A toy brand that sells science kits online wants a solar-powered toy helicopter kit for children of eight and over. The child builds it by hand, stands it on a table and sees sunlight turn the main rotor. It isn't meant to fly.

Kits go out by parcel, so pieces must survive being dropped loose in a light carton. Most returns in this trade are "it doesn't turn" or "it doesn't fit", so wrong assembly should be hard. The child uses no tools or glue. An adult must be able to open the body again. A finger in the rotor must come to no harm, and a tug on any wire must not break a joint. EN 71-1 and ASTM F963 apply.

The kit sells at 15 dollars and may cost 4 dollars to make, packed. The maker has a moulding hall, toolroom, printing, ultrasonic welding, soldering and packing lines, and buys motors, gears, springs, screws, stampings, solar modules and cable.

| Target | Value |
| --- | --- |
| Volume | 100,000 kits a year |
| Built size, length × width × height | at most 250 × 130 × 140 mm |
| Longest rigid piece in the carton | 150 mm |
| Mass without packing | at most 150 g |
| Pieces the child joins | at most 20 |
| Solar supply in full sun | 2 V, 0.24 W |
| Main rotor in full sun | 1,080 rpm |
| Weakest light that must turn it | half of full sun |
| Body in shade, distance from the sunlit patch | at least 100 mm |
| Hardest push in assembly | 100 N |
| Side push on the tail without the body opening | 10 N |
| Slope on which it stays upright | 10 degrees |
| Main rotor's blades to the body | at least 5 mm |

---

**What a quarter of a watt can turn**

1. *Motor.* The supply gives 0.24 W / 2 V = 120 mA. Common toy motors can need more than that just to idle. I take a flat solar motor, 24.4 mm across and 12.8 mm long, with 10 ohm, 7 mN m/A and 20 mA idle current. In full sun it gives (120 − 20) mA × 7 = 0.7 mN m. In half sun it gives (60 − 20) × 7 = 0.28 mN m.

2. *Direct drive.* A 3:1 gear pair would make the motor run at 3,240 rpm for 1,080 at the rotor. Its back-voltage would be 0.007 × 339 rad/s = 2.4 V, more than the supply has. Driven directly it needs 0.12 A × 10 ohm + 0.007 × 113 = 2.0 V. Leaving out gears also serves the cost.

3. *Rotor size.* I estimate that a 113 mm rotor takes 0.7 mN m at 1,080 rpm. Torque grows with the fifth power of diameter, so one of 130 mm, the width limit, would take about twice that. I stay at 113 mm.

**Where the sun is caught**

4. The supply is a bought epoxy-coated module 68 mm square. On the roof it would overhang a 51 mm wide cabin, lie under the rotor's shadow and fail whenever the body stands in shade. So it is loose, in its own tray, on about 200 mm of two-core cable. A keyed plug fixes the polarity, and so the direction of turning. The cable is knotted behind a 2.2 × 1.5 mm hole, so a tug ends there and not at the solder.

**A rotor that a finger can stop**

5. A hub with three loose blades would add three pieces, reach the limit of 20 and leave the tips bare. One moulding carries three blades inside a closed ring 13.5 mm high. At the rim the motor pushes with at most 0.76 mN m / 56.5 mm = 0.013 N.

6. A 24 mm tube lifts the rotor off the motor's shaft. The rotor's underside then passes about 9 mm above the roof.

**A body that closes round its contents**

7. *Split.* An upper and a lower shell would need side cores for the windows' holes. Left and right halves open in the direction of those holes. When they close they trap motor, socket, front window and landing arch without a fastener.

8. *Closing.* Three 6 mm pegs and the tail boom's lug hold the halves. Each fit is 0.1 mm tight, on two lands 1.2 mm wide, because full round contact would leave no room for the tube to spring oval. I estimate 16 N a peg and 30 N at the lug: 3 × 16 + 30 = 78 N. Both sides of the fit are held to ±0.04 mm, so 0.02 mm of grip remains at worst. At the other end a fit is 0.18 mm tight, and a cabin with all four like that takes 78 × 1.8 = 140 N, over the 100 N allowed. The sockets for pegs and lug, plain in the model that follows, must therefore get crush ribs like the rotor hub's before the cabin's moulds are released; a test must find the size that lets the tightest cabin close under 100 N and the loosest still take 10 N on the tail, as they may cost hold after reopening and against a push on the tail. A slot of 1.6 × 8 mm in the rear seam lets an adult pry the body open.

9. *Tail.* Cabin and boom in one would be 193 mm long, over the 150 mm limit. The boom is therefore separate, with lugs that reach 14.5 mm to each side. A 10 N side push at 89 mm becomes a fore-and-aft pair of about 43 N in sockets some 21 mm apart. Only the 10 N itself then presses one half outward.

**Standing and being pushed on**

10. The skids stand 76 mm apart. On a 10 degree slope, even a centre of mass at the very top, 118 mm, would shift only 21 mm, and the skids' edges are 40 mm out. One arch joins both skids to the belly. Two separate bows would add a piece. The arch's wall is 1.5 mm with inner ribs, so it gives under a hard push. A key on its rear edge stops it being fitted backwards.

**One plastic, no slides**

11. Sixteen moulded pieces at 100,000 kits make 1.6 million mouldings a year, so everything is injection moulded. Polystyrene would be cheaper and clear, but its brittleness suits neither pressed posts nor parcels. Polycarbonate is tougher but dearer. ABS, black, blue and transparent blue, serves all sixteen.

12. Two-plate moulds without side cores keep tools and cycles cheap. Each undercut gets an opening through which the steel reaches it: under the arch's hooks, under the tray's barbs, and at the tray's cable hole. The rotor's blades don't overlap in plan.

13. Motor and module weigh about 37 g. With the mass limit that leaves some 110 g for the rest, so walls are mostly 1.1 to 1.8 mm.

**Making**

- Cabin halves and side windows: drawn sideways. Front window: drawn square to its chord. Windows have polished cavities.
- Main and tail rotors: drawn along their axes.
- Support tube: moulded over two core pins. Three crush ribs 0.25 mm wide grip the 2 mm shaft, and three more in the hub grip the tube, so a tight piece still seats.
- Boom, fin, arch, skids and tray: open channels or ribbed plates.
- Bought: motor, solar module, two-pole plug and socket of 2.5 mm pitch, cable.
- Factory work: thread and knot the cable, solder it to the module, snap the module into its tray; fit the plug; crimp the socket to the motor's leads.

**Building it at the table**

1. Push both skids on the arch until they click.
2. Push the fin and the tail rotor on the boom.
3. Press the boom's lug into the left cabin half, and lay in the arch.
4. Lay in motor and socket, and press the leads into their clip, away from the seam.
5. Slide in the front window, then press on the right half.
6. Press in the four side windows, with a thumb over each post.
7. Press the tube on the shaft and the rotor on the tube.
8. Plug in the panel and turn it to the sun.

To free a lead or change the motor, pull off rotor and tube, then pry the seam.

**Check against the brief**

- Volume: injection moulding suits it, but capacity isn't shown; cavities, cycle times and machine hours for 1.6 million mouldings must be worked out before the moulds are ordered.
- Size: met by the helicopter without its loose panel. 224 mm from skid noses to tail rotor, 113 mm over the ring, 118 mm high.
- Longest rigid piece: met, a skid of 134 mm.
- Mass: estimated at 125 g, of which 86 g is ABS; to be weighed.
- Pieces: met, 17, counting motor with socket, and panel with cable, as one each.
- Supply: the module's rating, 2 V × 120 mA = 0.24 W, just reaches the target. Cells heated by the sun give less voltage, so the output must be measured hot, and a stronger module bought if it falls short.
- 1,080 rpm in full sun: to be tested; the blades' drag is an estimate.
- Half sun: to be tested; about 680 rpm expected.
- Body in shade: met for the cabin, about 130 mm from its side to the tray with the toy side-on and the cable stretched. The rotor's ring is only about 100 mm away, which leaves no margin, so the cable must be lengthened.
- Hardest push: missed by the tightest cabins, at 140 N; the rest to be tested. 78 N is expected for a cabin in mid-tolerance; a window post may take 55 N and a tight rotor 40 N.
- Side push on the tail: to be tested; about 12 N expected without the crush ribs.
- Slope: met sideways, as worked above. Lengthwise, to be tested on the built toy.
- Rotor to body: met, about 9 mm.
- Finger safety: drive force is negligible; the ring's run-down energy is to be tested.
- No tools or glue: met; the child's joints press, snap or are shut in by the cabin halves.
- Wrong assembly: keys guard the arch and the plug; the rest is to be tested with children.
- Opening again: the slot is there; to be tested.
- Cable tugs, parcel drops, EN 71-1 and ASTM F963: to be tested.
- Cost: not costed, so the 4 dollars isn't shown; mouldings, bought parts, labour and packing must be priced before release. Direct drive, one plastic, no screws and slide-free moulds serve it.

Still open: the arch should spring back from 40 N on the dome, but about 50 N leaves a set and 60 N flattens it. A tight rotor already takes 40 N, so the arch needs a thicker wall or deeper ribs. A skid pulled down at its tail lets go at about 10 N; its barbs must reach deeper, unless the brand agrees to this, which it has yet to be asked.

Trade-offs I accept: the panel has no prop and must be held, leaned or laid flat. The tail rotor has no drive and turns only by finger or breath.

design.py (build123d, millimetres) builds the pieces and their assembly, and ends with product, the parts list, where each made piece names the folder of its shop programs. Its other words: bodies: what moves as one, the first standing still; joins: how the copies of a body hold; joints: a tree, each at 0 in the pose drawn; cables: drawn only; order: each copy with the way it comes from, and how far; show: about six seconds of the product at work; beside: lies by the product; yearly: how many are made in a year; spec: the ratings, loads, sizes and flows of such a product; drives: what moves each axis; tolerances: datums, sizes and fits that matter, by piece. Part 1 of 2:

FILE: design.py
"""Solar toy helicopter kit: 17 pieces that push together, among them one motor and a loose solar panel on a cable."""

import math
from functools import cache

from build123d import *


# ---- General
draft = 0.6  # degrees, on ribs, bosses and bores
slope = math.tan(math.radians(draft))
shut_off = 3  # degrees, where steel shuts on steel
play = 0.1  # a side, round what is only laid in
tight = 0.1  # across a push fit, which grips only on flats or short lands, so that a thumb closes it
pin_band, flat_band = [-0.04, 0.04], 0.055  # on the round and on the flat faces of the push fits
lead_in = 0.3
rib = 1.0
crush_rib = 0.25  # wide, in tube and hub: it gives way, so that a child's push seats the fit, however tight it comes out

# ---- Cabin. Its origin lies on the rotor's axis, level with the belly; the nose is toward -y, the left side toward +x.
belly_z = 42
# An outline runs clockwise round circles: y, z, radius, then the radius of the arc to the next (0 straight, minus hollow).
profile = [(-53, 12.5, 11, 65), (-11, -5, 55, 130), (30.5, 33, 13.5, 0), (-15.5, 45, 45, 300)]
half_width = 25.5
side_radius = 155  # each side is a shallow dome
side_apex_z = 19
edge_radius = 6.5
seam_draft = 4.5  # degrees, at which roof and belly leave the seam
wall = 1.3
side_wall = 1.8
recess, recess_gap = 0.6, 0.45  # depth of the windows' seats, and room round each window for its gate's vestige
dish_d, dish_depth = 22, 2.2  # the dimple in the roof
roof_z = 50.7
roof_hole = 8
pegs = [(-52.5, 11.5), (-28, 32), (9, 17)]  # the boom's lugs are the fourth
peg_d, peg_length, peg_wall, peg_land = 6, 7, 1.0, 1.2  # pegs and their sockets are both tubes
pry_at, pry_notch = (14, 9.5), (1.6, 8)  # a slot in the seam, to open the cabin by

# ---- Side windows: y, z round each, and the places of their posts
large_outline = [(-48.5, 15.5, 5.5, 47), (-15.5, 34, 8, -25), (-22, 18.5, 8.5, 0)]
small_outline = [(-3, 21, 7, 0), (9, 25.5, 15.5, 40), (24.5, 33.5, 5.5, -90)]
large_posts = [(-42, 16.5), (-18.5, 34)]
small_posts = [(-3, 20.5), (18.5, 33)]
window_proud, window_wall, window_edge = 1.9, 1.1, 1.6
post_hole, post_bore = 4.4, 2.2  # round posts are pushed into square holes
post_length, grip = 3.2, 2.9
post_room = 0.3  # each hole is so much longer fore and aft: it grips its post only above and below, and springs it oval

# ---- Front window. Its frame lies on the chord from its lower to its upper edge.
screen_at, screen_rake = (0, -43.5, 34.5), 37.5
screen_length, screen_foot, screen_head = 46.5, 9.5, 29.5
screen_bulge, screen_bow, screen_corner = 3.2, 0.6, 1.5
screen_proud = 0.6
screen_flange, screen_gap = 1.0, 0.3  # the flange lies behind the cabin's wall
screen_posts = [(-17.5, -5), (5, -2)]  # two hollow posts on its back: place along the chord, and level of the tip
screen_stops = [((-57, 23), 10), ((-40.5, 39), 16), ((-30, 46), 16.5)]  # place by the seam and half width of the room between the ribs beside it

# ---- Motor: a flat 300-size solar motor with a 2 mm shaft and two flying leads
motor_d, motor_length, motor_z = 24.4, 12.8, 30.2
motor_boss_d, motor_boss = 6.2, 1.6
shaft_d, shaft_out = 2, 8.9
terminal_block, terminal_y = (6, 5, 4), 6
cradle_z, web_y = (34, 40.5), 0.5
lead_d, lead_pitch, lead_z = 1.2, 1.4, 27.4  # 28 AWG, UL 1007
clip_y, clip_x, clip_slot = 12, (5.5, 11.2), 1.0  # the slot that pinches the leads, from its mouth to its floor

# ---- Connector: a wire-to-wire pair of the JST RCY pattern, two poles at 2.5 pitch, crimped on its wires
socket_at = (28, 15.5)
socket_size, socket_tail, socket_sunk = (7.2, 3.8, 9.5), (5.4, 2.7, 9.5), 1.7
plug_size, plug_inserted, plug_key = (5.4, 2.7, 15.2), 7.5, (1.2, 0.5)  # 6 mm of it stand out of the cabin, for finger and thumb
pole_pitch, pole = 2.5, 0.64
wire_d = 1.0

# ---- Support tube
tube_d, tube_length = 6, 24
tube_z = motor_z + motor_length + motor_boss + 1
tube_key_d, tube_key_length, tube_flat = 5.4, 10, 0.7
tube_core, tube_guide, tube_bore, tube_grip = 2.2, shaft_d + 0.06, shaft_d - 0.08, 2

# ---- Main rotor
rotor_z = belly_z + tube_z + tube_length - tube_key_length
ring_d, ring_height, ring_wall = 113, 13.5, 1.2
dome = [(10.6, 0), (10.1, 5.5), (8.7, 10.5), (2.5, 16.6)]  # r, z
dome_inside = [(9.3, 0), (8.6, 6), (6, 12.6)]
dome_dimple, dome_gate = (4.2, 0.4), 2.2  # across and deep, round the stub of its gate
hub_boss_d = 8.6
hub_lands, hub_grip = (60, 180, 300), 1.5  # its crush ribs: degrees from the flat that drives it, and their length
blades, blade_thickness, blade_pitch = 3, 1.1, 38
blade_plan = [(6, 1.9), (58, 7.8)]  # r, half width seen from above
first_blade, rotor_angle = 60, 177

# ---- Tail boom. Its origin lies on the axis of the lugs at its root.
boom_y, boom_z = 31, 37.5  # in the cabin
boom_root, boom_tip = -6, 98
boom_half = (6.2, 5)  # at root and tip
boom_under = (9.5, 4)
boom_top, boom_chamfer, boom_wall = 6, 3, 1.2
boom_ribs = (-2.2, 2.2, 12, 40, 72, 88)  # the first two join the lugs, the last backs fin and tail pin
lug_reach, lug_groove = 14.5, 2.8  # the lugs are as thick as the pegs
boom_room = 0.4  # a side, where the boom leaves the cabin
tail_y = 89
tail_pin_d, tail_shoulder_d, tail_shoulder_x = 4.6, 6.6, 5.8
tail_barb, tail_finger, tail_slit, tail_head = 0.55, (1.15, 2), 1, 2
fin_y = 87
fin_key, fin_neck, fin_gap, fin_drop = (1.6, 11), 3.4, 1.6, 3
fin_ledge = (1.4, 13, 1.1)

# ---- Tail rotor and fin
tail_ring_d, tail_ring_height, tail_ring_wall = 33, 3, 1.1
tail_hub_d, tail_hub_length, tail_play = 7.6, 5.8, 0.3
tail_blade_plan, tail_blade_pitch = [(2, 0.6), (17, 1.7)], 30
fin_outline = [(0, 12), (0, -13), (-20, -3), (-20, 15)]  # from the middle of its root
fin_height, fin_wall, fin_corners = 4.2, 1.1, (12, 3)

# ---- Arch
arch_y, arch_length = -22, 46
track = 76
arch_wall, arch_rib_in, arch_bead = 1.5, 1.4, 0.3
arch_rib_y, arch_rib = 11.5, 1.2
tongue, tongue_finger, tongue_slit, tongue_barb = (1.4, 20, 7.5), 4.5, 1, 0.55
hook_width, hook_y, hook_wall, hook_reach = 18, 7.5, 1.8, 2.5
bolster_width, belly_rib = 28, 2.2  # a flat bolster on the rear bead, and the rib under the cabin that stands on it
arch_key = (4, 1.4)  # wide and high, on the crown's rear edge

# ---- Skids. The origin lies on the rod's axis, in the middle of the seat.
skid_d = 8.2
skid_aft, skid_fore = 69, 31.5
skid_bend, skid_tip_rise, skid_tip_tilt = 33, 18.5, 11
skid_groove, skid_groove_top = 3.8, 1.8
seat, seat_rib = (6.6, 24, 4.4), 1.2
seat_fin, seat_cheek, seat_ledge, seat_round = 6.5, (2.2, 2.5), 1.6, 2
seat_depth = 5.5  # of the slot for the arch's tongue
skid_z = 3.5  # it stands on two narrow flats beside the groove
foot_z = skid_z + seat[2]
arch_top = belly_z + 0.1  # where its front bead meets the belly
arch_rise = arch_top - arch_bead - arch_wall / 2 - foot_z
foot_x = (track + tongue[0]) / 2  # the arch's outside runs flush into its tongues
arch_radius = ((arch_rise + arch_wall / 2) ** 2 + foot_x**2) / (2 * arch_rise + arch_wall) - arch_wall / 2  # to the middle of the wall

# ---- Panel. The origin lies in the middle of the tray's back.
module_size, laminate, cell, epoxy = 68, 1.0, 0.3, 1.8  # a bought module; its resin rises at 45 degrees from the board's very edge
module_corner, cell_size, ribbon_width = 2.4, 64, 2.8
pad_x, pad = 1.2, (1.6, 4, 0.4)
tray_size, tray_corner, tray_rim, tray_height, tray_floor = 73, 4, 1.8, 3.6, 1.1
module_z = 2
tab_width, tab_slit, tab_nub, tab_shoulder, tab_top = 15, 1.6, 6.5, 1.8, 5.3
tab_root, tab_wall, tab_barb = 28, 1.3, 0.7
back_rib, channel, spine = 3, 7, 40
cable_hole, cable_z, knot = (2.2, 1.5), -0.95, (4.9, 4, 3.8)
panel_x, panel_y, panel_turn, panel_lean = -114, -14, 6, 45


# ======== Shared shapes

def contour(outline, x, inset):
    """The outline at x, drawn in by inset: a closed chain of tangent arcs. Points of the y, z plane are complex numbers."""
    spans = []
    for (y, z, r, arc), (y2, z2, r2, _) in zip(outline, outline[1:] + outline[:1]):
        a, b = complex(y, z), complex(y2, z2)
        gap = abs(b - a)
        if arc:
            along = ((arc - r) ** 2 - (arc - r2) ** 2 + gap**2) / (2 * gap)
            centre = a + (b - a) / gap * complex(along, -math.copysign(math.sqrt((arc - r) ** 2 - along**2), arc))
            leaves, meets = (a - centre) / (arc - r), (b - centre) / (arc - r2)
        else:
            leaves = meets = (b - a) / gap * complex(r - r2, math.sqrt(gap**2 - (r - r2) ** 2)) / gap
        spans.append((a + (r - inset) * leaves, b + (r2 - inset) * meets, leaves, meets, arc))
    point, heading = (lambda p: Vector(x, p.real, p.imag)), (lambda out: Vector(0, out.imag, -out.real))
    edges = []
    for (start, end, leaves, meets, arc), following in zip(spans, spans[1:] + spans[:1]):
        edges.append(Edge.make_tangent_arc(point(start), heading(leaves), point(end)) if arc else Edge.make_line(point(start), point(end)))
        edges.append(Edge.make_tangent_arc(point(end), heading(meets), point(following[0])))
    return Wire(edges)


def lean(x):
    """How far roof and belly have drawn in, x from the seam."""
    return x * math.tan(math.radians(seam_draft))


def screen_lean(x):
    """The same for the front window, which is smooth across the seam."""
    return lean(3 + x * x / 21)


def side_x(y, z, lift=0):
    return half_width - side_radius + math.sqrt((side_radius + lift) ** 2 - y**2 - (z - side_apex_z) ** 2)


def side_dome(lift):
    """All that lies within the cabin's left side, raised by lift."""
    return Pos(half_width - side_radius, 0, side_apex_z) * Rot(0, 0, 180) * Solid.make_sphere(side_radius + lift)


def seam_frame(y, z):
    """On the seam near y, z: x across the cabin, z out of it."""
    curve = contour(profile, 0, 0)
    point = curve.closest_points(Vertex(0, y, z))[0]
    return Plane(point, x_dir=(1, 0, 0), z_dir=point - contour(profile, 0, 1).closest_points(Vertex(point))[0])


@cache
def pod(inset, lift, start):
    """The left half of the cabin as a solid, drawn in by inset all round and raised by lift at its side."""
    with BuildPart() as body:
        loft([Face(contour(profile, x, inset + lean(x))) for x in (start, half_width + 2)], ruled=True)
        add(side_dome(lift), mode=Mode.INTERSECT)
        fillet(body.faces().filter_by(GeomType.SPHERE).edges(), edge_radius - inset)
    return body.part


def window_prism(outline, inset):
    """A window's outline, drawn out sideways with draft."""
    return Solid.make_loft([contour(outline, x, inset + (x - 22) * math.tan(math.radians(1))) for x in (8, 32)], ruled=True)


def cabin_rib(y, z, length, angle=0, start=0.3, width=rib):
    """A plate that stands on the side wall and ends at x = start."""
    return Plane.YZ.location * Pos(y, z) * Rot(0, 0, angle) * drafted_box(length, width, start, half_width, taper=-draft)


def seam_rib(frame, along, inward, length, turn, start):
    """The same, placed from a point on the seam; turn 0 lies along the wall, 90 stands square to it."""
    at = frame.from_local_coords((0, along, -inward))
    return cabin_rib(at.Y, at.Z, length, math.degrees(math.atan2(frame.y_dir.Z, frame.y_dir.Y)) + turn, start)


def turned_x(y, z, points):
    """Turned about a line along x through y, z; the points are x, r."""
    with BuildPart() as body:
        with BuildSketch(Plane.XY.offset(z)):
            Polygon(*[(x, y + r) for x, r in points], align=None)
        revolve(axis=Axis((0, y, z), (1, 0, 0)))
    return body.part


def lands(y, z, start, end, turn):
    """A slab through the axis of a peg or socket, as wide as the two straight lands on which they grip. With turn 0 these face fore and aft."""
    return Pos(start, y, z) * Rot(turn, 0, 0) * Box(end - start, 2 * peg_d, peg_land, align=(Align.MIN, Align.CENTER, Align.CENTER))


def boss(y, z, start, end, turn):
    """A tube from x = start to the side wall, and its bore: a lead-in, then a seat to x = end whose two lands grip the pin and spring the tube oval."""
    r, bore = (peg_d - tight) / 2, peg_d / 2 + play
    draw, length = (end - start) * slope, half_width - start
    outside = turned_x(y, z, [(start, 0), (start, bore + peg_wall), (half_width, bore + peg_wall + length * slope), (half_width, 0)])
    with BuildPart() as inside:
        add(turned_x(y, z, [(start, 0), (start, bore + draw), (end, bore - draw), (end, 0)]))
        add(lands(y, z, start, end, turn), mode=Mode.SUBTRACT)
        add(turned_x(y, z, [(start - 1, 0), (start - 1, bore + lead_in), (start, bore + lead_in), (start + bore + lead_in - r, r), (end, r), (half_width, r - (half_width - end) * slope), (half_width, 0)]))
    return outside, inside.part


def flat_loft(first, second):
    """The solid with flat faces between two polygons."""
    sides = [(first[k - 1], first[k], second[k], second[k - 1]) for k in range(len(first))]
    return Solid(Shell([Face(Wire.make_polygon(corners)) for corners in (first, second, *sides)])).fix()


def drafted_box(length, width, z0, z1, at=(0, 0), taper=1):
    """Length by width at z0, narrowing toward z1."""
    draw = abs(z1 - z0) * math.tan(math.radians(taper))
    return flat_loft(*[[(at[0] + u * (length / 2 - d), at[1] + v * (width / 2 - d), z) for u, v in ((1, 1), (-1, 1), (-1, -1), (1, -1))] for z, d in ((z0, 0), (z1, draw))])


# ======== Cabin

screen_frame = Plane(screen_at, x_dir=(1, 0, 0), z_dir=Vector(0, 0, 1).rotate(Axis.X, screen_rake))


def screen_prism(grow, taper=draft):
    """The front window's outline, grown all round and drawn out square to its chord, in its own frame."""
    foot, head, end = screen_foot / 2, screen_head / 2, screen_length / 2
    with BuildPart() as prism:
        for z in (-9, 9):
            with BuildSketch(Plane.XY.offset(z)) as plan:
                with BuildLine():
                    ThreePointArc((-foot, -end), (0, -end - screen_bow / 3), (foot, -end))
                    ThreePointArc((head, end), (0, end + screen_bow), (-head, end))
                    for way in (1, -1):
                        ThreePointArc((way * foot, -end), (way * ((foot + head) / 2 + screen_bulge), 0), (way * head, end))
                make_face()
                fillet(plan.vertices(), screen_corner)
                offset(amount=grow - z * math.tan(math.radians(taper)))
        loft(ruled=True)
    return prism.part


@cache
def cabin_skin():
    """The left half's outside, with the seats of its two windows and the rib under its belly."""
    with BuildPart() as seats:
        add([window_prism(outline, -recess_gap) for outline in (large_outline, small_outline)])
        add(side_dome(-recess), mode=Mode.SUBTRACT)
    with BuildPart() as skin:
        add(pod(0, 0, 0))
        add(seats.part, mode=Mode.SUBTRACT)
        # The rib is level with the arch's bolster, so that a push on the rotor goes down by the bolster's ends
        add(Plane.YZ.location * drafted_box(belly_rib, belly_rib, 0, bolster_width / 2 + play, (arch_y + arch_rib_y, arch_top - belly_z + belly_rib / 2), draft))
    return skin.part


dish_radius = ((dish_d / 2) ** 2 + dish_depth**2) / (2 * dish_depth)
dish_z = roof_z - dish_depth + dish_radius
socket_frame = seam_frame(*socket_at)


def cabin_fittings():
    """What stands inside each half."""
    motor_top = motor_z + motor_length
    with BuildPart() as cradle:
        # Two saddles round the motor's can
        add([cabin_rib(0, z, motor_d + 3) for z in cradle_z])
        with Locations((0, 0, motor_z)):
            Cylinder(motor_d / 2 + play / 2, motor_length, align=(Align.CENTER, Align.CENTER, Align.MIN), mode=Mode.SUBTRACT)
        # A shelf under it, notched for its terminal block so that it can't turn, and one over it round its boss
        add(cabin_rib(0, motor_z - rib / 2 - 12 * slope, motor_d))
        add(cabin_rib(0, motor_top + rib / 2 + 12 * slope + play, 16))
        # Webs to belly and roof carry the shelves when the rotor is pushed on or pulled off
        add(cabin_rib(web_y, (motor_z - rib) / 2, motor_z - rib, 90, motor_boss_d / 2 + 1))
        add(cabin_rib(0, motor_top + rib + 4, 8, 90, roof_hole / 2 + 1))
        # A clip under the shelf: both leads are pressed down its slot, and lie deep in the left half, away from all that meets at the seam
        add(cabin_rib(clip_y, lead_z - 0.6, 5.6, 90, clip_x[0]))
        add(Plane.YZ.location * drafted_box(4, clip_slot, clip_x[1], clip_x[0], (clip_y, lead_z), -draft), mode=Mode.SUBTRACT)
        add(Plane.YZ.location * drafted_box(4, lead_d + 2 * lead_in, clip_x[0], clip_x[0] + 0.8, (clip_y, lead_z), 30), mode=Mode.SUBTRACT)
        Cylinder(motor_boss_d / 2 + play, 2 * roof_z, mode=Mode.SUBTRACT)
        with Locations((0, terminal_y, motor_z - 1)):
            Box(terminal_block[0] + 2 * play, terminal_block[1] + 2 * play, 3, mode=Mode.SUBTRACT)
    with BuildPart() as fittings:
        add(cradle.part)
        # Collars round the square holes
        for y, z in large_posts + small_posts:
            add(cabin_rib(y, z, post_hole + post_room + 2 * rib, 0, side_x(y, z, -recess) - post_length, post_hole + 2 * rib))
        # The socket's pocket: two cheeks, a back that bears on its shoulder, and a stop
        depth = socket_sunk + socket_size[2] + play + rib
        for way in (1, -1):
            add(seam_rib(socket_frame, way * (socket_size[1] / 2 + play + rib / 2), depth / 2, depth, 90, 0.3))
        add(seam_rib(socket_frame, 0, depth - rib / 2 + 0.05, socket_size[1] + 1, 0, socket_tail[0] / 2 + play))
        add(seam_rib(socket_frame, 0, depth / 2 + 0.5, socket_size[1] + 1, 0, socket_size[0] / 2 + play))
        # Ribs that keep the front window's flange behind the wall, and centre its posts
        for at, reach in screen_stops:
            behind = wall + screen_gap + window_wall + screen_lean(reach - 0.5) + play / 2
            add(seam_rib(seam_frame(*at), 0, behind + 1.5, 3, 90, post_hole / 2 + play))
            add(seam_rib(seam_frame(*at), 0, (behind + 2) / 2, behind + 2, 90, reach))
        # The socket for the boom's lug, tied to the roof; its end stops the boom sideways
        outside, inside = boss(boom_y, boom_z, boom_taper(boom_half, -peg_d), lug_reach + lead_in, 0)
        add([outside, cabin_rib(boom_y, boom_z + 6, 10, 90, boom_half[0] + 1)])
        add(inside, mode=Mode.SUBTRACT)
        # Backing of the dimple in the roof
        add(turned_x(0, dish_z, [(-2, 0), (-2, dish_radius + 1.2), (half_width, dish_radius + 1.2 + half_width * slope), (half_width, 0)]))
    return fittings.part


def cabin_openings():
    """What passes through the wall of each half."""
    with BuildPart() as openings:
        add(screen_frame * screen_prism(play))
        # Dimple and hole for the support tube
        add(Pos(0, 0, dish_z) * Rot(0, 0, 180) * Solid.make_sphere(dish_radius))
        with Locations((0, 0, roof_z - 1)):
            Cylinder(roof_hole / 2, 8, rotation=(0, 0, 180))
        # Square holes for the windows' posts
        for y, z in large_posts + small_posts:
            with Locations((side_x(y, z) - 1, y, z)):
                Box(2 * post_length + 2, post_hole + post_room, post_hole)
        # The boom's way out, wide enough that a push on the tail can't lever the seam open
        add(Pos(0, boom_y, boom_z) * boom_bar(5, 18, -play, ridge=slope, wider=boom_room - play))
        # Notches for the arch's hooks, for prying and for the plug
        add(Plane.YZ.location * drafted_box(2 * (hook_y + play), 6, hook_width / 2 + play, -2, (arch_y, 0), -draft))
        add(seam_frame(*pry_at) * drafted_box(*pry_notch, -2, 2, taper=0))
        add(socket_frame * drafted_box(plug_size[0] + 4 * play, socket_size[1], -2, 2, taper=0))
    return openings.part


@cache
def cabin_room():
    """All that the core of a half's mould forms."""
    with BuildPart() as room:
        add(pod(wall, -side_wall, -1))
        add(cabin_fittings(), mode=Mode.SUBTRACT)
        add(cabin_openings())
    return room.part


@cache
def cabin_shell():
    with BuildPart() as shell:
        add(cabin_skin())
        add(cabin_room(), mode=Mode.SUBTRACT)
    return shell.part


def peg_sockets():
    """Three tubes in the left half."""
    with BuildPart() as tubes:
        for y, z in pegs:
            outside, inside = boss(y, z, 0.3, peg_length + lead_in, 90)
            add(outside)
            add(inside, mode=Mode.SUBTRACT)
        add(pod(wall / 2, -side_wall + 0.5, -peg_length - 1), mode=Mode.INTERSECT)
    return tubes.part


def peg_posts():
    """Three hollow posts that reach across the seam, each with two straight lands, drawn as on the left. In mid-tolerance each holds 16 N, the boom's lug 30 N, and the cabin shuts with under 80 N; the tightest takes 140 N."""
    r, tip = peg_d / 2, -peg_length
    neck, bore = r - play / 2, r - play - peg_wall
    with BuildPart() as posts:
        for y, z in pegs:
            with BuildPart() as ribs:
                add(turned_x(y, z, [(tip, bore + 0.3), (tip, r - lead_in), (tip + 2 * lead_in, r), (0, r), (0, bore + 0.3)]))
                add(lands(y, z, tip, 0, 90), mode=Mode.INTERSECT)
            add(ribs.part)
            add(turned_x(y, z, [(tip, bore), (tip, r - lead_in), (tip + lead_in, neck - peg_length * slope), (0, neck), (0, r + play), (half_width, r + play + half_width * slope), (half_width, bore - (half_width - tip) * slope)]))
        add(pod(wall / 2, -side_wall + 0.5, -peg_length - 1), mode=Mode.INTERSECT)
    return posts.part


def make_left_cabin_half():
    with BuildPart() as half:
        add(cabin_shell())
        add(peg_sockets())
    return half.part


def make_right_cabin_half():
    with BuildPart() as half:
        add(cabin_shell())
        add(peg_posts())
        mirror(about=Plane.YZ, mode=Mode.REPLACE)
    return half.part


def screen_band(inset):
    """The cabin's front, drawn in by inset and smooth across the seam, in the front window's frame."""
    band = Solid.make_loft([contour(profile, x, inset + screen_lean(x)) for x in (-20, 0, 20)])
    return screen_frame.to_local_coords(band)


def make_front_window():
    with BuildPart() as flange:
        add(screen_prism(screen_flange))
        add(screen_band(wall + screen_gap), mode=Mode.INTERSECT)
    with BuildPart() as hollow:
        add(screen_prism(-window_wall))
        add(screen_band(window_wall + 0.1 - screen_proud), mode=Mode.INTERSECT)
    with BuildPart() as posts:
        for along, tip in screen_posts:
            add(Pos(0, along, tip) * turned_z([(post_bore / 2, 0), (post_hole / 2 - 10 * slope, 0), (post_hole / 2, 10), (post_bore / 2 - 10 * slope, 10)]))
        add(screen_band(window_wall / 2 - screen_proud), mode=Mode.INTERSECT)
    with BuildPart() as window:
        add(screen_prism(0))
        add(screen_band(-screen_proud), mode=Mode.INTERSECT)
        add(flange.part)
        add(screen_band(wall + screen_gap + window_wall), mode=Mode.SUBTRACT)
        add(hollow.part, mode=Mode.SUBTRACT)
        add(posts.part)
    return window.part


def window_dome(outline, inset):
    """A side window as a solid, drawn in by inset."""
    with BuildPart() as body:
        add(window_prism(outline, inset))
        add(side_dome(window_proud - inset), mode=Mode.INTERSECT)
        fillet(body.faces().filter_by(GeomType.SPHERE).edges(), window_edge - inset)
    return body.part


def side_window(outline, posts):
    """A shallow dome on a rim, with two hollow posts, for the left side."""
    r = (post_hole + tight) / 2
    with BuildPart() as pins:
        for y, z in posts:
            tip = side_x(y, z, -recess) - post_length
            add(turned_x(y, z, [(tip, post_bore / 2), (tip, r - lead_in), (tip + lead_in, r), (tip + lead_in + grip, r), (tip + 10, r + (10 - grip) * slope), (tip + 10, post_bore / 2 - 10 * slope)]))
        add(side_dome(window_proud - window_wall / 2), mode=Mode.INTERSECT)
    with BuildPart() as window:
        add(window_dome(outline, 0))
        add(side_dome(-recess), mode=Mode.SUBTRACT)
        add(window_dome(outline, window_wall), mode=Mode.SUBTRACT)
        add(pins.part)
    return window.part


@cache
def make_left_large_window():
    return side_window(large_outline, large_posts)


@cache
def make_left_small_window():
    return side_window(small_outline, small_posts)


def mirrored(part):
    with BuildPart() as other:
        mirror(part, about=Plane.YZ)
    return other.part


def make_right_large_window():
    return mirrored(make_left_large_window())


def make_right_small_window():
    return mirrored(make_left_small_window())


# ======== Rotors

def blade_wedge(plan, pitch, height):
    """A blade's middle plane, along +x with its -y edge up, carried up or down by height. Its edges lean out as it goes."""
    rise, flare = math.tan(math.radians(pitch)), abs(height) * math.tan(math.radians(shut_off))
    corners = [(r, way * w) for (r, w), way in zip(plan + plan[::-1], (1, 1, -1, -1))]
    flared = [(x, y + math.copysign(flare, y)) for x, y in corners]
    return flat_loft([(x, y, -y * rise) for x, y in corners], [(x, y, height - y * rise) for x, y in flared])


def blade(plan, pitch):
    half = blade_thickness / 2 / math.cos(math.radians(pitch))
    with BuildPart() as plate:
        add([blade_wedge(plan, pitch, way * half) for way in (1, -1)])
    return plate.part


def turned_z(points):
    """Turned about z; the points are r, z."""
    with BuildPart() as body:
        with BuildSketch(Plane.XZ):
            Polygon(*points, align=None)
        revolve(axis=Axis.Z)
    return body.part


def keyed_bar(d, z0):
    """The tube's upper end, from z0 up: a slow taper with one flat, which drives the hub."""
    z1 = z0 + tube_key_length
    with BuildPart() as bar:
        add(turned_z([(0, z0), (d / 2, z0), (d / 2 - tube_key_length * slope, z1), (0, z1)]))
        add(drafted_box(d, d, z0, z1, (d - tube_flat, 0), -draft), mode=Mode.SUBTRACT)
    return bar.part


def hub_socket():
    """Clear of the tube's end, but for three crush ribs at the top, which grip and centre it."""
    z = tube_key_length - hub_grip
    r = (tube_key_d - tight) / 2 - z * slope
    with BuildPart() as bar:
        add(keyed_bar(tube_key_d + play, 0))
        for angle in hub_lands:
            add(Rot(0, 0, angle) * drafted_box(2, crush_rib, z, tube_key_length, (r + 1, 0), -draft), mode=Mode.SUBTRACT)
    return bar.part


def make_main_rotor():
    """It turns clockwise, seen from above, and blows down."""
    r, draw = ring_d / 2, ring_height * slope
    inner = r - ring_wall
    middle = Pos(0, 0, ring_height / 2)
    with BuildPart() as over:  # above a blade the ring's draft is turned round, so that the mould opens
        add(middle * blade_wedge(blade_plan, blade_pitch, ring_height))
        add(turned_z([(0, 0), (r - 0.5, 0), (r - 0.5, ring_height), (0, ring_height)]), rotation=(0, 0, 180), mode=Mode.INTERSECT)
        add(Rot(0, draft, 0) * Rot(0, 0, 180) * Solid.make_cylinder(inner - 2 * draw - 0.1, 4 * ring_height, Plane.XY.offset(-ring_height)), mode=Mode.SUBTRACT)
    with BuildPart() as under:  # and under a blade the dome's
        add(middle * blade_wedge(blade_plan, blade_pitch, -ring_height))
        add(turned_z([(0, 0), (dome[0][0] + 0.1, 0), (dome[0][0] + 0.1 + draw, ring_height), (0, ring_height)]), rotation=(0, 0, 180), mode=Mode.INTERSECT)
    with BuildPart() as vane:
        add(middle * blade(blade_plan, blade_pitch))
        Cylinder(r - 0.5, 4 * ring_height, mode=Mode.INTERSECT, rotation=(0, 0, 180))
        add([over.part, under.part])
    with BuildPart() as rotor:
        with BuildSketch(Plane.XZ):
            with BuildLine():
                flank = ThreePointArc(*dome[:3])
                TangentArc(dome[2], dome[3], tangent=flank % 1)
                Polyline(dome[3], (0, dome[3][1]), (0, 0), dome[0])
            make_face()
            Polygon((inner, 0), (r, 0), (r - draw, ring_height), (inner - draw, ring_height), align=None)
        revolve(axis=Axis.Z)
        with PolarLocations(0, blades, start_angle=first_blade):
            add(vane.part)
        # The dome is hollow round a boss, which takes the tube's keyed end
        with BuildSketch(Plane.XZ):
            with BuildLine():
                ThreePointArc(*dome_inside)
                Polyline(dome_inside[2], (hub_boss_d / 2 + draw, dome_inside[2][1]), (hub_boss_d / 2, 0), dome_inside[0])
            make_face()
        revolve(axis=Axis.Z, mode=Mode.SUBTRACT)
        add(hub_socket(), mode=Mode.SUBTRACT)
        add(turned_z([(0, 0), (tube_key_d / 2 + lead_in / 2, 0), (0, tube_key_d / 2 + lead_in / 2)]), mode=Mode.SUBTRACT)
        add(turned_z([(0, tube_key_length), (1.8, tube_key_length), (1.7, dome[3][1] - 2), (0, dome[3][1] - 2)]), mode=Mode.SUBTRACT)
        top, floor = dome[3][1], dome[3][1] - dome_dimple[1]
        add(turned_z([(dome_gate / 2, top), (dome_gate / 2, floor), (dome_dimple[0] / 2 - lead_in, floor), (dome_dimple[0] / 2, top)]), mode=Mode.SUBTRACT)
    return rotor.part


def make_support_tube():
    shoulder, depth, guide = tube_length - tube_key_length, shaft_out - 1, tube_guide / 2
    with BuildPart() as tube:
        add(turned_z([(0, 0), (tube_d / 2 - shoulder * slope, 0), (tube_d / 2, shoulder), (0, shoulder)]))
        add(keyed_bar(tube_key_d, shoulder))
        chamfer(tube.faces().sort_by(Axis.Z)[-1].edges(), lead_in)
        # The bore guides the motor's 2 mm shaft and grips its tip on three crush ribs
        add(turned_z([(0, 0), (guide + lead_in, 0), (guide, lead_in), (guide, depth - tube_grip), (0, depth - tube_grip)]), mode=Mode.SUBTRACT)
        with BuildSketch(Plane.XY.offset(depth - tube_grip)):
            Circle(guide)
            with PolarLocations(guide, 3):
                Rectangle(guide, crush_rib, mode=Mode.SUBTRACT)
            Circle(tube_bore / 2)
        extrude(amount=tube_grip, mode=Mode.SUBTRACT)
        add(turned_z([(0, depth + 1.5), (tube_core / 2 - 15 * slope, depth + 1.5), (tube_core / 2, tube_length), (0, tube_length)]).translate((-tube_flat / 2, 0, 0)), mode=Mode.SUBTRACT)
    return tube.part


def make_tail_rotor():
    r, h, hub, end = tail_ring_d / 2, tail_ring_height / 2, tail_hub_d / 2, tail_hub_length / 2
    bore, inner = (tail_pin_d + tail_play) / 2, r - tail_ring_wall
    with BuildPart() as spoke:
        add(blade(tail_blade_plan, tail_blade_pitch))
        Cylinder(r - 0.5, 2 * h, mode=Mode.INTERSECT, rotation=(0, 0, 180))
    with BuildPart() as rotor:
        add(turned_z([(inner, -h), (r - 0.05, -h), (r, 0), (r - 0.05, h), (inner, h)]))
        add(turned_z([(0, -end), (hub, -end), (hub, end), (0, end)]))
        with PolarLocations(0, blades, start_angle=first_blade):
            add(spoke.part)
        add(turned_z([(0, -end), (bore + lead_in, -end), (bore, lead_in - end), (bore, end), (0, end)]), mode=Mode.SUBTRACT)
    return rotor.part


# ======== Boom and fin

def boom_taper(sizes, y):
    return sizes[0] + (sizes[1] - sizes[0]) * (y - boom_root) / (boom_tip - boom_root)


def boom_bar(y0, y1, inset, ridge=0, below=None, wider=0):
    """The boom as a solid from y0 to y1, drawn in by inset. It is widest at z = 0; with below, it widens down to there; ridge slopes its top and bottom; wider adds to each side."""
    sections = []
    for y in (y0, y1):
        w, top, under = boom_taper(boom_half, y) - inset + wider, boom_top - inset, boom_taper(boom_under, y) - inset
        shoulder = top - boom_chamfer + 0.6 * inset
        side = [(w + below * slope, -below)] if below else [(w - under * slope, -under), (w, 0)]
        side += [(w - shoulder * slope, shoulder), (w - boom_chamfer + 0.6 * inset, top)]
        other = [(-x, z) for x, z in side[::-1]]
        points = side + [(0, top + ridge * side[-1][0])] + other + [(0, -under - ridge * side[0][0])] if ridge else side + other
        sections.append([(x, y, z) for x, z in points])
    return flat_loft(*sections)


def boom_end(inset):
    """The chamfer across the top of the boom's tip, drawn in by inset; the boom lies below it."""
    return Plane((0, boom_tip, boom_top - boom_chamfer), z_dir=(0, 1, 1)).offset(-inset)


fin_x = -boom_taper(boom_half, fin_y + fin_outline[1][1]) - play  # the fin's root, just clear of the boom
fin_top = fin_height - fin_drop


def fin_tee(z0, z1, grow=0, stretch=0):
    """The key that carries the fin, from the fin's root: grown at its sides and stretched at its two ends."""
    with BuildPart() as key:
        with BuildSketch(Plane.XY.offset(z0)):
            with Locations((-fin_gap - fin_key[0] / 2, 0)):
                Rectangle(fin_key[0] + 2 * grow, fin_key[1] + 2 * stretch)
            with Locations((-0.5, 0)):
                Rectangle(fin_gap + 1.5, fin_neck + 2 * grow)
        extrude(amount=z1 - z0)
    return key.part


def fin_slot():
    """It runs right through, and grips the key by its two ends."""
    return fin_tee(0, fin_height, play / 2, -tight / 2)


def boom_pockets():
    """The channel's inside, parted by cross ribs."""
    ends = (boom_root, *boom_ribs, boom_tip)
    with BuildPart() as pockets:
        for y0, y1 in zip(ends, ends[1:]):
            first, last = y0 + (boom_wall if y0 == boom_root else rib / 2), y1 - (boom_wall if y1 == boom_tip else rib / 2)
            add(drafted_box(20, last - first, -boom_under[0] - 1, boom_top, (0, (first + last) / 2), draft))
        add(boom_bar(boom_root, boom_tip, boom_wall + 0.1, below=boom_under[0] + 1), mode=Mode.INTERSECT)
        split(bisect_by=boom_end(boom_wall), keep=Keep.BOTTOM)
    return pockets.part


def lug_grooves():
    """They core the lugs out from below."""
    first, last = boom_half[0], lug_reach - boom_wall
    with BuildPart() as grooves:
        add([drafted_box(last - first, lug_groove, -peg_d / 2, peg_d / 2 - 1.5, (way * (first + last) / 2, 0)) for way in (1, -1)])
    return grooves.part


def make_tail_boom():
    pin, neck = tail_pin_d / 2, tail_shoulder_x + tail_hub_length + tail_play
    tip, finger_y = neck + tail_head, tail_y + pin - tail_finger[0]
    with BuildPart() as stub:  # more than half of the pin is solid, and bears the rotor
        add(turned_x(tail_y, 0, [(tail_shoulder_x, 0), (tail_shoulder_x, pin), (tip - 0.5, pin), (tip, pin - 0.5), (tip, 0)]))
        with Locations((0, finger_y - tail_slit, 0)):
            Box(40, 10, 10, align=(Align.CENTER, Align.MAX, Align.CENTER), mode=Mode.INTERSECT)
    with BuildPart() as finger:  # the rest springs, and its barb keeps the rotor on
        add(turned_x(tail_y, 0, [(tail_shoulder_x, 0), (tail_shoulder_x, pin), (neck, pin), (neck, pin + tail_barb), (neck + 0.4, pin + tail_barb), (tip, pin), (tip, 0)]))
        with Locations((0, finger_y, 0)):
            Box(40, 10, tail_finger[1], align=(Align.CENTER, Align.MIN, Align.CENTER), mode=Mode.INTERSECT)
    with BuildPart() as lugs:  # they reach far into both cabin halves, so that a push on the tail bears fore and aft in their sockets, and doesn't part the seam
        r = peg_d / 2
        add(turned_x(0, 0, [(-lug_reach, 0), (-lug_reach, r - lead_in), (2 * lead_in - lug_reach, r), (lug_reach - 2 * lead_in, r), (lug_reach, r - lead_in), (lug_reach, 0)]))
        add(lug_grooves(), mode=Mode.SUBTRACT)
    with BuildPart() as key:  # the fin is pushed up it, against a ledge
        add(fin_tee(-fin_drop, fin_top))
        chamfer(key.edges().group_by(Axis.Z)[0].filter_by(Axis.X).sort_by(Axis.Y)[::3], lead_in)
        add(drafted_box(2 * fin_ledge[0], fin_ledge[1], fin_top, fin_top + fin_ledge[2]))
    with BuildPart() as boom:
        add(boom_bar(boom_root - 1, boom_tip + 1, 0))
        with BuildSketch(Plane.YZ):
            Polygon((boom_root + 0.3, -12), (boom_tip - 0.3, -12), (boom_tip, 0), (boom_tip - 0.3, 12), (boom_root + 0.3, 12), (boom_root, 0), align=None)
        extrude(amount=10, both=True, mode=Mode.INTERSECT)
        split(bisect_by=boom_end(0), keep=Keep.BOTTOM)
        add(lugs.part)
        # The tail rotor's pin on its shoulder
        add(turned_x(tail_y, 0, [(0, 0), (0, tail_shoulder_d / 2), (tail_shoulder_x, tail_shoulder_d / 2), (tail_shoulder_x, 0)]))
        add([stub.part, finger.part])
        with Locations((fin_x, fin_y, 0)):
            add(key.part)
        add(boom_pockets(), mode=Mode.SUBTRACT)
    return boom.part


def fin_plate(inset, z0, z1):
    with BuildPart() as plate:
        with BuildSketch(Plane.XY.offset(z0)) as plan:
            Polygon(*fin_outline[::-1], align=None)
            for corner, radius in zip(plan.vertices().group_by(Axis.X)[0].sort_by(Axis.Y), fin_corners):
                fillet(plan.vertices().sort_by_distance(corner)[0], radius)
            if inset:
                offset(amount=-inset, kind=Kind.INTERSECTION)
        extrude(amount=z1 - z0, dir=(0, 0, 1), taper=1)
    return plate.part


def make_tail_fin():
    with BuildPart() as pocket:  # it is hollow underneath, round its slot
        add(fin_plate(fin_wall, 0, fin_height - fin_wall))
        add(drafted_box(2 * (fin_gap + fin_key[0] + fin_wall), fin_key[1] + 2 * fin_wall, 0, fin_height, taper=-1), mode=Mode.SUBTRACT)
    with BuildPart() as fin:
        add(fin_plate(0, 0, fin_height))
        fillet(fin.faces().sort_by(Axis.Z)[-1].edges(), 0.5)
        add(pocket.part, mode=Mode.SUBTRACT)
        add(fin_slot(), mode=Mode.SUBTRACT)
    return fin.part


# ======== Landing gear

arch_centre = arch_rise - arch_radius  # the arch's origin lies between its feet
hook_under = arch_top - foot_z + wall + lean(hook_width / 2) + play / 2


def hook_windows(top):
    """Where the mould reaches up through the crown, under the hooks."""
    with BuildPart() as windows:
        for way in (1, -1):
            add(drafted_box(hook_width + 0.6, hook_reach + 0.4, top, arch_rise - 3, (0, way * (hook_y + hook_reach / 2 + 0.2)), -shut_off))
    return windows.part


catch_z = -seat_depth - play
finger_y = (tongue[1] - tongue_finger) / 2
blade_length = tongue[1] - 2 * (tongue_finger + tongue_slit)


def arch_tongue():
    """Under the left foot: a blade that is pushed into the skid's slot, and at each end a finger whose barb springs out under the seat and holds 30 N"""
    with BuildPart() as prongs:
        add(drafted_box(tongue[0], blade_length, 0, -tongue[2], (track / 2, 0), draft))
        chamfer(prongs.edges().group_by(Axis.Z)[0], lead_in)
        with BuildSketch(Plane.XZ.offset(finger_y), Plane.XZ.offset(-finger_y)):
            with Locations((foot_x, 0)):
                Polygon((-1.1, 0), (-0.85, -tongue[2]), (0.1, -tongue[2]), (tongue_barb, catch_z - 0.3), (tongue_barb, catch_z), (-catch_z * slope, catch_z), (0, 0), align=None)
        extrude(amount=tongue_finger / 2, both=True)
    return prongs.part


def make_arch():
    end, outer, inner, cant = arch_length / 2, arch_radius + arch_wall / 2, arch_radius - arch_wall / 2, 0.25
    w = arch_rib / 2
    half = [(arch_rib_y - w - cant, outer), (arch_rib_y - w + cant, outer + arch_bead), (arch_rib_y + w - cant, outer + arch_bead), (arch_rib_y + w + cant, outer),
            (end - arch_rib - 2 * cant, outer), (end - arch_rib, outer + arch_bead), (end - cant, outer + arch_bead), (end, arch_radius),
            (end - cant, inner - arch_rib_in), (end - arch_rib - cant / 2, inner - arch_rib_in), (end - arch_rib - 1.5 * cant, inner),
            (arch_rib_y + w + cant / 2, inner), (arch_rib_y + w, inner - arch_rib_in), (arch_rib_y - w, inner - arch_rib_in), (arch_rib_y - w - cant / 2, inner)]
    with BuildPart() as hooks:  # two hooks on a web, which the cabin halves close round
        for way in (1, -1):
            add(drafted_box(hook_width, hook_wall, arch_rise - 1.5, hook_under + hook_wall, (0, way * (hook_y - hook_wall / 2)), draft))
            add(drafted_box(hook_width - 2 * play, hook_reach + 1, hook_under, hook_under + hook_wall, (0, way * (hook_y + (hook_reach - 1) / 2))))
        add(drafted_box(arch_wall, 2 * hook_y - hook_wall, arch_rise - 0.3, hook_under + hook_wall))
        # The bolster keeps the cabin's load off the crown. The key clears the belly only at the rear, so the arch fits one way round
        add(drafted_box(bolster_width, arch_rib, arch_rise - 3, arch_top - foot_z, (0, arch_rib_y)))
        add(drafted_box(arch_key[0], rib, arch_rise, arch_top - foot_z + arch_key[1], (0, end - rib)))
        with Locations((0, 0, arch_centre)):
            Cylinder(arch_radius, arch_length, rotation=(90, 0, 0), mode=Mode.SUBTRACT)
    with BuildPart() as arch:
        with BuildSketch(Plane.YZ):
            Polygon(*[(y, arch_centre - r) for y, r in half + [(-y, r) for y, r in half[::-1]]], align=None)
        revolve(axis=Axis((0, 0, arch_centre), (0, 1, 0)))
        split(bisect_by=Plane.XY)
        with PolarLocations(0, 2):
            add(arch_tongue())
        add(hooks.part)
        add(hook_windows(hook_under), mode=Mode.SUBTRACT)
    return arch.part


skid_tip_angle = math.degrees(math.acos(1 - skid_tip_rise / skid_bend))
skid_tip = Plane((0, -skid_fore - skid_bend * math.sin(math.radians(skid_tip_angle)), skid_tip_rise), x_dir=(1, 0, 0), z_dir=Vector(0, 0, 1).rotate(Axis.X, skid_tip_tilt))


def skid_path(turn):
    """Along the rod from its rear end, and up the nose through turn degrees."""
    with BuildLine(Plane.YZ) as path:
        Line((skid_aft, 0), (-skid_fore, 0))
        CenterArc((-skid_fore, skid_bend), skid_bend, -90, -turn)
    return path.line


def skid_channel(grow=0):
    """The groove that cores the skid out from below, and runs up its nose."""
    w, top, cant = skid_groove / 2 + grow, skid_groove_top + grow, 0.05
    with BuildPart() as groove:
        with BuildSketch(Plane.XZ.offset(-skid_aft)):
            Polygon((-w - 2 * cant, -skid_z - 2), (w + 2 * cant, -skid_z - 2), (w - cant * (skid_z + top), top), (cant * (skid_z + top) - w, top), align=None)
        sweep(path=skid_path(skid_tip_angle - 4.5 + grow))
        split(bisect_by=Plane((0, skid_aft - 2.6 + grow, 0), z_dir=(0, -1, -cant)))
    return groove.part


def seat_slot():
    """The slot for the arch's tongue, with a lead-in. It grips the blade, and leaves the fingers free"""
    top, foot, relief = seat[2], seat[2] - seat_depth, (tongue[1] - blade_length) / 2
    with BuildPart() as slot:
        for way in (1, -1):
            add(drafted_box(tongue[0] + 4 * play, relief, top, foot, (-play / 2, way * (tongue[1] / 2 + play - relief / 2)), draft))
        add(drafted_box(tongue[0] - tight, tongue[1], top, foot, taper=draft))
        add(drafted_box(tongue[0] + 2 * lead_in, tongue[1] + 2 * play + 2 * lead_in, top, top - 0.5, taper=45))
    return slot.part


@cache
def make_left_skid():
    r = skid_d / 2
    with BuildPart() as rod:
        with BuildSketch(Plane.XZ.offset(-skid_aft)):
            with Locations(Rot(0, 0, -90)):
                Circle(r)
        sweep(path=skid_path(skid_tip_angle + 8))
        split(bisect_by=skid_tip, keep=Keep.BOTTOM)
        fillet(rod.faces().sort_by(Axis.Z)[-1].edges(), 0.5)
        fillet(rod.faces().sort_by(Axis.Y)[-1].edges(), 2)
        split(bisect_by=Plane.XY.offset(-skid_z))
        # The oval in its tip
        with BuildSketch(skid_tip):
            SlotOverall(5.4, 3.2, rotation=90)
        extrude(amount=-0.3, taper=10, mode=Mode.SUBTRACT)
    with BuildPart() as block:  # the seat, rounded on its outer side
        add(drafted_box(seat[0] + 0.4, seat[1], 0, seat[2], taper=2.5))
        fillet(block.edges().group_by(Axis.Z)[-1].sort_by(Axis.X)[-1], seat_round - 0.5)
    with BuildPart() as collar:  # an arched rib across each of its ends
        add(drafted_box(skid_d + 0.6, seat_rib + 0.3, 0, seat[2], taper=2))
        fillet(collar.edges().group_by(Axis.Z)[-1].filter_by(Axis.Y), seat_round)
    with BuildPart() as skid:
        add([rod.part, block.part])
        with Locations((0, seat[1] / 2, 0), (0, -seat[1] / 2, 0)):
            add(collar.part)
        # On the inner side a ledge, and a cheek and a fin that back the arch
        add(drafted_box(2, seat[1], 0, seat_ledge, (0.85 - r, 0), 2))
        add(drafted_box(seat_cheek[0], tongue[1] + 0.6, seat[2], seat[2] + seat_cheek[1], (seat_cheek[0] / 2 - seat[0] / 2 + 0.05, 0), 6))
        with BuildSketch(Plane.XY):
            with Locations((-r / 2 - 0.65, 0)):
                Rectangle(r - 0.7, rib + 0.25)
        with BuildSketch(Plane.XY.offset(seat[2])):
            with Locations((-r / 2 - 0.65, 0)):
                Rectangle(r - 0.9, rib + 0.15)
        with BuildSketch(Plane.XY.offset(seat[2] + seat_fin)):
            with Locations((-r + 0.45, 0)):
                Rectangle(rib, rib)
        loft(ruled=True)
        add(skid_channel(), mode=Mode.SUBTRACT)
        # Under the seat the groove is shallower, so that the slot is deep; the barbs catch under this deck
        add(drafted_box(skid_groove + 1, tongue[1] + 3, skid_groove_top, seat[2] - seat_depth))
        add(seat_slot(), mode=Mode.SUBTRACT)
    return skid.part


def make_right_skid():
    return mirrored(make_left_skid())


# ======== Panel

hook_z = module_z + laminate + tab_barb  # where a barb's lip meets the resin's shoulder
lip_y = module_size / 2 - tab_barb
arm_y = tray_size / 2 - 0.2 - tab_wall  # the inner face of a tab's upright arm
trough_z = tray_floor - back_rib
trough_end = spine / 2 - tray_floor


def barb_windows():
    """Where the mould reaches up through the tabs, under the barbs."""
    draw = (hook_z + back_rib) * math.tan(math.radians(shut_off))
    levels = [(hook_z, tab_nub / 2 + play, lip_y - play), (-back_rib, tab_nub / 2 + play + draw, lip_y - play - draw)]
    with BuildPart() as windows:
        with PolarLocations(0, 2):
            add(flat_loft(*[[(w, y, z), (w, arm_y, z), (-w, arm_y, z), (-w, y, z)] for z, w, y in levels]))
    return windows.part


def tray_trough():
    """The inside of the spine, in which the cable lies; the module shuts it."""
    return drafted_box(channel - 2 * tray_floor, 2 * trough_end, trough_z, tray_floor, taper=-1)


def cable_notch():
    """Up through the trough's end wall; above the trough's floor it opens as the cable's hole."""
    return drafted_box(cable_hole[0], 4, trough_z + cable_hole[1], -back_rib, (0, trough_end + 1.9), -shut_off)


def tray_tab():
    """A U spring that hangs from the floor. It bends low down, so that its barb swings clear at 7 N and sinks 0.25 of the 0.7 that it has to spare."""
    t, shelf_z, lean_in, knee = tab_wall, tab_wall - back_rib, 0.05, tab_wall * math.tan(math.radians(22.5))
    with BuildPart() as tab:
        with BuildSketch(Plane.YZ) as section:
            Polygon((tab_root, tray_floor), (tab_root, 0), (tab_root + lean_in, -back_rib), (arm_y + t - back_rib, -back_rib), (arm_y + t, 0), (arm_y + t - lean_in, tab_shoulder),
                    (arm_y, tab_shoulder), (arm_y, knee), (arm_y + t - back_rib - knee, shelf_z), (tab_root + t + lean_in, shelf_z), (tab_root + t, tray_floor), align=None)
            fillet(section.vertices().group_by(Axis.Y)[0], t + 0.3)
            fillet(section.vertices().filter_by_position(Axis.Y, shelf_z - 0.01, shelf_z + 0.01), 0.4)
        extrude(amount=tab_width / 2, both=True)
        with BuildSketch(Plane.YZ):
            Polygon((arm_y, tab_shoulder), (arm_y + t - lean_in, tab_shoulder), (arm_y + t - 3 * lean_in, tab_top), (lip_y + 0.85, tab_top), (lip_y, hook_z + 0.3), (lip_y, hook_z), (arm_y, hook_z), align=None)
        extrude(amount=tab_nub / 2, both=True)
    return tab.part


def make_panel_tray():
    edge, pocket = tray_size / 2, module_size / 2 + 1.5 * play
    with BuildPart() as tray:
        with BuildSketch():
            RectangleRounded(tray_size, tray_size, tray_corner)
        extrude(amount=tray_height, taper=1)
        fillet(tray.faces().sort_by(Axis.Z)[-1].edges(), 0.7)
        for z, rim in ((tray_floor, tray_rim + 0.1), (tray_height + 1, tray_rim)):
            with BuildSketch(Plane.XY.offset(z)):
                RectangleRounded(tray_size - 2 * rim, tray_size - 2 * rim, tray_corner - rim)
        loft(ruled=True, mode=Mode.SUBTRACT)
        # Eight steps that carry and centre the module
        with PolarLocations(0, 4):
            for y in (25, -25):
                add(drafted_box(7, rib + 0.2, tray_floor, module_z, (edge - 4.5, y)))
                add(drafted_box(edge - 1 - pocket, rib + 0.2, module_z, tray_height - 0.9, ((edge - 1 + pocket) / 2, y)))
        # The two tabs, each in a gap of floor and rim
        with PolarLocations(0, 2):
            add(drafted_box(tab_width + 2 * tab_slit, 10, 0, tray_height, (0, tab_root + 5), -1), mode=Mode.SUBTRACT)
        with PolarLocations(0, 2):
            add(drafted_box(tab_width, 2, 0, tray_floor, (0, tab_root), 0))
            add(tray_tab())
        add(barb_windows(), mode=Mode.SUBTRACT)
        # A cross on the back. Its spine is a trough, which the cable leaves by a hole too small for its knot
        add(drafted_box(channel, spine, 0, -back_rib))
        for y in (channel / 2, -channel / 2):
            add(drafted_box(tray_size - 2 * back_rib, rib + 0.1, 0, -back_rib, (0, y)))
        add([tray_trough(), cable_notch()], mode=Mode.SUBTRACT)
        # Two ribs behind the knot, so that the cable can't be pushed in either
        for way in (1, -1):
            add(drafted_box(2, rib + 0.1, trough_z, tray_floor, (way * (cable_hole[0] / 2 + 1), trough_end - knot[1] - (rib + 0.1) / 2)))
    return tray.part


def make_cable_knot():
    """An overhand knot in the two cores, as one lump round them; its origin is where they leave it"""
    with BuildPart() as lump:
        with Locations((0, 0, trough_z - cable_z)):
            Box(*knot, align=(Align.CENTER, Align.MAX, Align.MIN))
        fillet(lump.edges(), wire_d)
        with BuildSketch(Plane.XZ):
            SlotOverall(2 * wire_d, wire_d)
        extrude(amount=knot[1], mode=Mode.SUBTRACT)
    return lump.part


def make_module_laminate():
    with BuildPart() as board:
        with BuildSketch():
            RectangleRounded(module_size, module_size, module_corner)
        extrude(amount=laminate)
        with Locations((pad_x, 0, 0), (-pad_x, 0, 0)):
            Box(*pad, align=(Align.CENTER, Align.CENTER, Align.MAX))
    return board.part


def make_solar_cells():
    with BuildPart() as cells:
        Box(cell_size, cell_size, cell, align=(Align.CENTER, Align.CENTER, Align.MIN))
    return cells.part


def make_bus_ribbon():
    with BuildPart() as ribbon:
        Box(ribbon_width, cell_size, 0.2, align=(Align.CENTER, Align.CENTER, Align.MIN))
    return ribbon.part

def make_epoxy_coat():
    with BuildPart() as coat:
        with BuildSketch():
            RectangleRounded(module_size, module_size, module_corner)
        extrude(amount=epoxy, taper=45)
        fillet(coat.faces().sort_by(Axis.Z)[-1].edges(), 0.6)
        add([make_solar_cells(), Pos(0, 0, cell) * make_bus_ribbon()], mode=Mode.SUBTRACT)
    return coat.part


# ======== Motor and connector

def make_motor():
    """Can, magnet ring, end cap, two sintered bushes and the block that its leads leave, as one solid"""
    r, boss_r, top, bush = motor_d / 2, motor_boss_d / 2, motor_length, shaft_d / 2 + 0.02
    with BuildPart() as can:
        add(turned_z([(0, -motor_boss), (boss_r, -motor_boss), (boss_r, 0), (r, 0), (r, top - 0.8), (r - 0.8, top), (boss_r, top), (boss_r, top + motor_boss), (bush, top + motor_boss),
                      (bush, top - 1), (r - 0.8, top - 1), (r - 0.8, 10.5), (8.6, 10.5), (8.6, 4), (r - 0.8, 4), (r - 0.8, 1.2), (bush, 1.2), (bush, -0.8), (0, -0.8)]))
        with Locations((0, terminal_y, 0)):
            Box(*terminal_block, align=(Align.CENTER, Align.CENTER, Align.MAX))
    return can.part


def make_motor_shaft():
    """Shaft, three-pole armature, commutator and thrust washer, as one solid"""
    r, top = shaft_d / 2, motor_length + motor_boss + shaft_out
    with BuildPart() as armature:
        with BuildSketch(Plane.XY.offset(5)):
            Circle(8.2)
            with PolarLocations(6, 3):
                Trapezoid(5, 6, 110, rotation=-90, mode=Mode.SUBTRACT)
        extrude(amount=4.5)
        add(turned_z([(0, -0.8), (r, -0.8), (r, 1.4), (2.2, 1.4), (2.2, 4), (r, 4), (r, motor_length - 2), (2, motor_length - 2), (2, motor_length - 1.1), (r, motor_length - 1.1), (r, top - 0.2), (r - 0.2, top), (0, top)]))
    return armature.part


poles = [(way * pole_pitch / 2, 0, 0) for way in (1, -1)]


def make_socket():
    """Its mouth lies at z = 0 and looks up. The pins' crimps are locked in its tail."""
    with BuildPart() as housing:
        Box(*socket_size, align=(Align.CENTER, Align.CENTER, Align.MAX))
        with Locations((0, 0, -socket_size[2])):
            Box(*socket_tail, align=(Align.CENTER, Align.CENTER, Align.MAX))
        Box(plug_size[0] + 0.1, plug_size[1] + 0.1, plug_inserted, align=(Align.CENTER, Align.CENTER, Align.MAX), mode=Mode.SUBTRACT)
        Box(plug_key[0] + 0.2, socket_size[1], plug_inserted, align=(Align.CENTER, Align.MIN, Align.MAX), mode=Mode.SUBTRACT)
        with Locations((0, 0, -2)), Locations(*poles):
            Box(pole, pole, plug_inserted, align=(Align.CENTER, Align.CENTER, Align.MAX))
    return housing.part


def make_plug():
    """Its nose lies at z = 0; a flange at its back gives the fingers a hold."""
    with BuildPart() as housing:
        Box(*plug_size, align=(Align.CENTER, Align.CENTER, Align.MIN))
        chamfer(housing.edges().group_by(Axis.Z)[0], lead_in)
        Box(plug_key[0], plug_size[1] / 2 + plug_key[1], plug_size[2], align=(Align.CENTER, Align.MIN, Align.MIN))
        with Locations((0, 0, plug_size[2])):
            Box(*socket_size[:2], 1, align=(Align.CENTER, Align.CENTER, Align.MAX))
        with Locations(*poles):
            Box(pole - 0.04, pole - 0.04, plug_inserted, align=(Align.CENTER, Align.CENTER, Align.MIN), mode=Mode.SUBTRACT)
    return housing.part


# ======== Places

cabin = Pos(0, 0, belly_z)
boom = cabin * Pos(0, boom_y, boom_z)
tail = boom * Pos(tail_shoulder_x + tail_play / 2 + tail_hub_length / 2, tail_y, 0)
socket = cabin * socket_frame.location * Pos(0, 0, -socket_sunk)
plug = socket * Pos(0, 0, -plug_inserted)
panel = Pos(panel_x, panel_y, tray_size / 2 * math.sin(math.radians(panel_lean))) * Rot(0, 0, panel_turn) * Rot(panel_lean, 0, 0)
spun = Rot(0, 0, rotor_angle)

if __name__ == "__main__":
    assembly = Compound(children=[
        cabin * make_left_cabin_half(),  # Left cabin half-1
        cabin * make_right_cabin_half(),  # Right cabin half-1
        cabin * screen_frame.location * make_front_window(),  # Front window-1
        cabin * make_left_large_window(),  # Left large window-1
        cabin * make_right_large_window(),  # Right large window-1
        cabin * make_left_small_window(),  # Left small window-1
        cabin * make_right_small_window(),  # Right small window-1
        cabin * Pos(0, 0, motor_z) * make_motor(),  # Motor-1
        cabin * Pos(0, 0, motor_z) * make_motor_shaft(),  # Motor shaft-1
        cabin * Pos(0, 0, tube_z) * spun * make_support_tube(),  # Support tube-1
        Pos(0, 0, rotor_z) * spun * make_main_rotor(),  # Main rotor-1
        boom * make_tail_boom(),  # Tail boom-1
        boom * Pos(fin_x, fin_y, -fin_drop) * make_tail_fin(),  # Tail fin-1
        tail * Rot(0, 90, 0) * Rot(0, 0, -first_blade) * make_tail_rotor(),  # Tail rotor-1
        Pos(0, arch_y, foot_z) * make_arch(),  # Arch-1
        Pos(track / 2, arch_y, skid_z) * make_left_skid(),  # Left skid-1
        Pos(-track / 2, arch_y, skid_z) * make_right_skid(),  # Right skid-1
        socket * make_socket(),  # Socket-1
        plug * make_plug(),  # Plug-1
        panel * make_panel_tray(),  # Panel tray-1
        panel * Pos(0, trough_end, cable_z) * make_cable_knot(),  # Cable knot-1
        panel * Pos(0, 0, module_z) * make_module_laminate(),  # Module laminate-1
        panel * Pos(0, 0, module_z + laminate) * make_solar_cells(),  # Solar cells-1
        panel * Pos(0, 0, module_z + laminate + cell) * make_bus_ribbon(),  # Bus ribbon-1
        panel * Pos(0, 0, module_z + laminate) * make_epoxy_coat(),  # Epoxy coat-1
    ])


def moulded(folder, finish):
    return {"folder": folder, "material": "ABS", "finish": finish}


def heading(place, *way):
    return list((place * Pos(*way)).position - place.position)


def passing(place, point, way):
    """A point of a cable, given in a piece's own frame."""
    return ["frame", list((place * Pos(point)).position), heading(place, *way)]


def panel_core(side):
    """One core of the panel's cable, from its solder pad, through the knot and the tray's hole, to its contact in the plug."""
    off, world = side * wire_d / 2, Location()
    return {"d": wire_d, "finish": "black rubber", "through": [
        passing(panel, (side * pad_x, 0, module_z - pad[2] - wire_d / 2), (0, 1, 0)),
        passing(panel, (off, trough_end - knot[1] - 4, cable_z), (0, 1, 0)),
        passing(panel, (off, spine / 2 + 0.5, cable_z), (0, 1, 0)),
        passing(panel, (off, spine / 2 + 5, -6), (0, 0, -1)),
        passing(world, (-118 + off * 0.9, 24, 27 + off * 0.4), (0.4, 0.4, -0.8)),
        passing(world, (-104, 20, 21 + off), (1, -1, 0.3)),
        passing(world, (-90, 11, 24.4 + off), (1, 0, 0)),
        passing(world, (-66, 11, 24.2 + off), (1, 0, 0)),
        passing(world, (-40, 25, 24 + off), (1, 1, 0.1)),
        passing(world, (-13 + off * 0.5, 42, 28 + off * 0.8), (1, 0.1, 0.5)),
        passing(plug, (off, 0, plug_size[2] + 9), (0, 0, -1)),
        passing(plug, (side * pole_pitch / 2, 0, plug_size[2]), (0, 0, -1))]}


def motor_lead(side, finish):
    """From the motor's terminal block, through the clip, and round in the left half into the socket's tail; the one on the left is the inner one in each bend"""
    y, x, tail_z = terminal_y + side * lead_pitch / 2, clip_x[1] - 1.5 - side * lead_pitch / 2, -socket_size[2] - socket_tail[2]
    return {"d": lead_d, "finish": finish, "through": [
        passing(cabin, (terminal_block[0] / 2, y, lead_z), (1, 0, 0)),
        passing(cabin, (x, clip_y - 0.7, lead_z), (0, 1, 0)),
        passing(cabin, (x, clip_y + 2, lead_z), (0, 1, 0)),
        passing(socket, (x, 0, tail_z), (0, 0, -1)),
        passing(socket, ((x + side * pole_pitch / 2) / 2, 0, tail_z - (x - side * pole_pitch / 2) / 2), (-1, 0, 0)),
        passing(socket, (side * pole_pitch / 2, 0, tail_z), (0, 0, 1))]}


def rounds(points, d):
    return [{"at": list(point), "d": d, "size": pin_band} for point in points]


def flats(points):
    return [{"at": list(point), "place": flat_band} for point in points]


def post_fits(posts, side):
    return {"features": rounds([(side * (side_x(y, z, -recess) - grip / 2), y, z) for y, z in posts], post_hole + tight)}


def half_fits(side, peg_size):
    """Pegs or their sockets, and the socket of the boom's lug."""
    return {"features": rounds([(peg_length / 2, y, z) for y, z in pegs], peg_size) + rounds([(side * (lug_reach - 3), boom_y, boom_z)], peg_d - tight)}


key_z = tube_key_length - hub_grip / 2  # the middle of the hub's lands
key_r = tube_key_d / 2 - key_z * slope
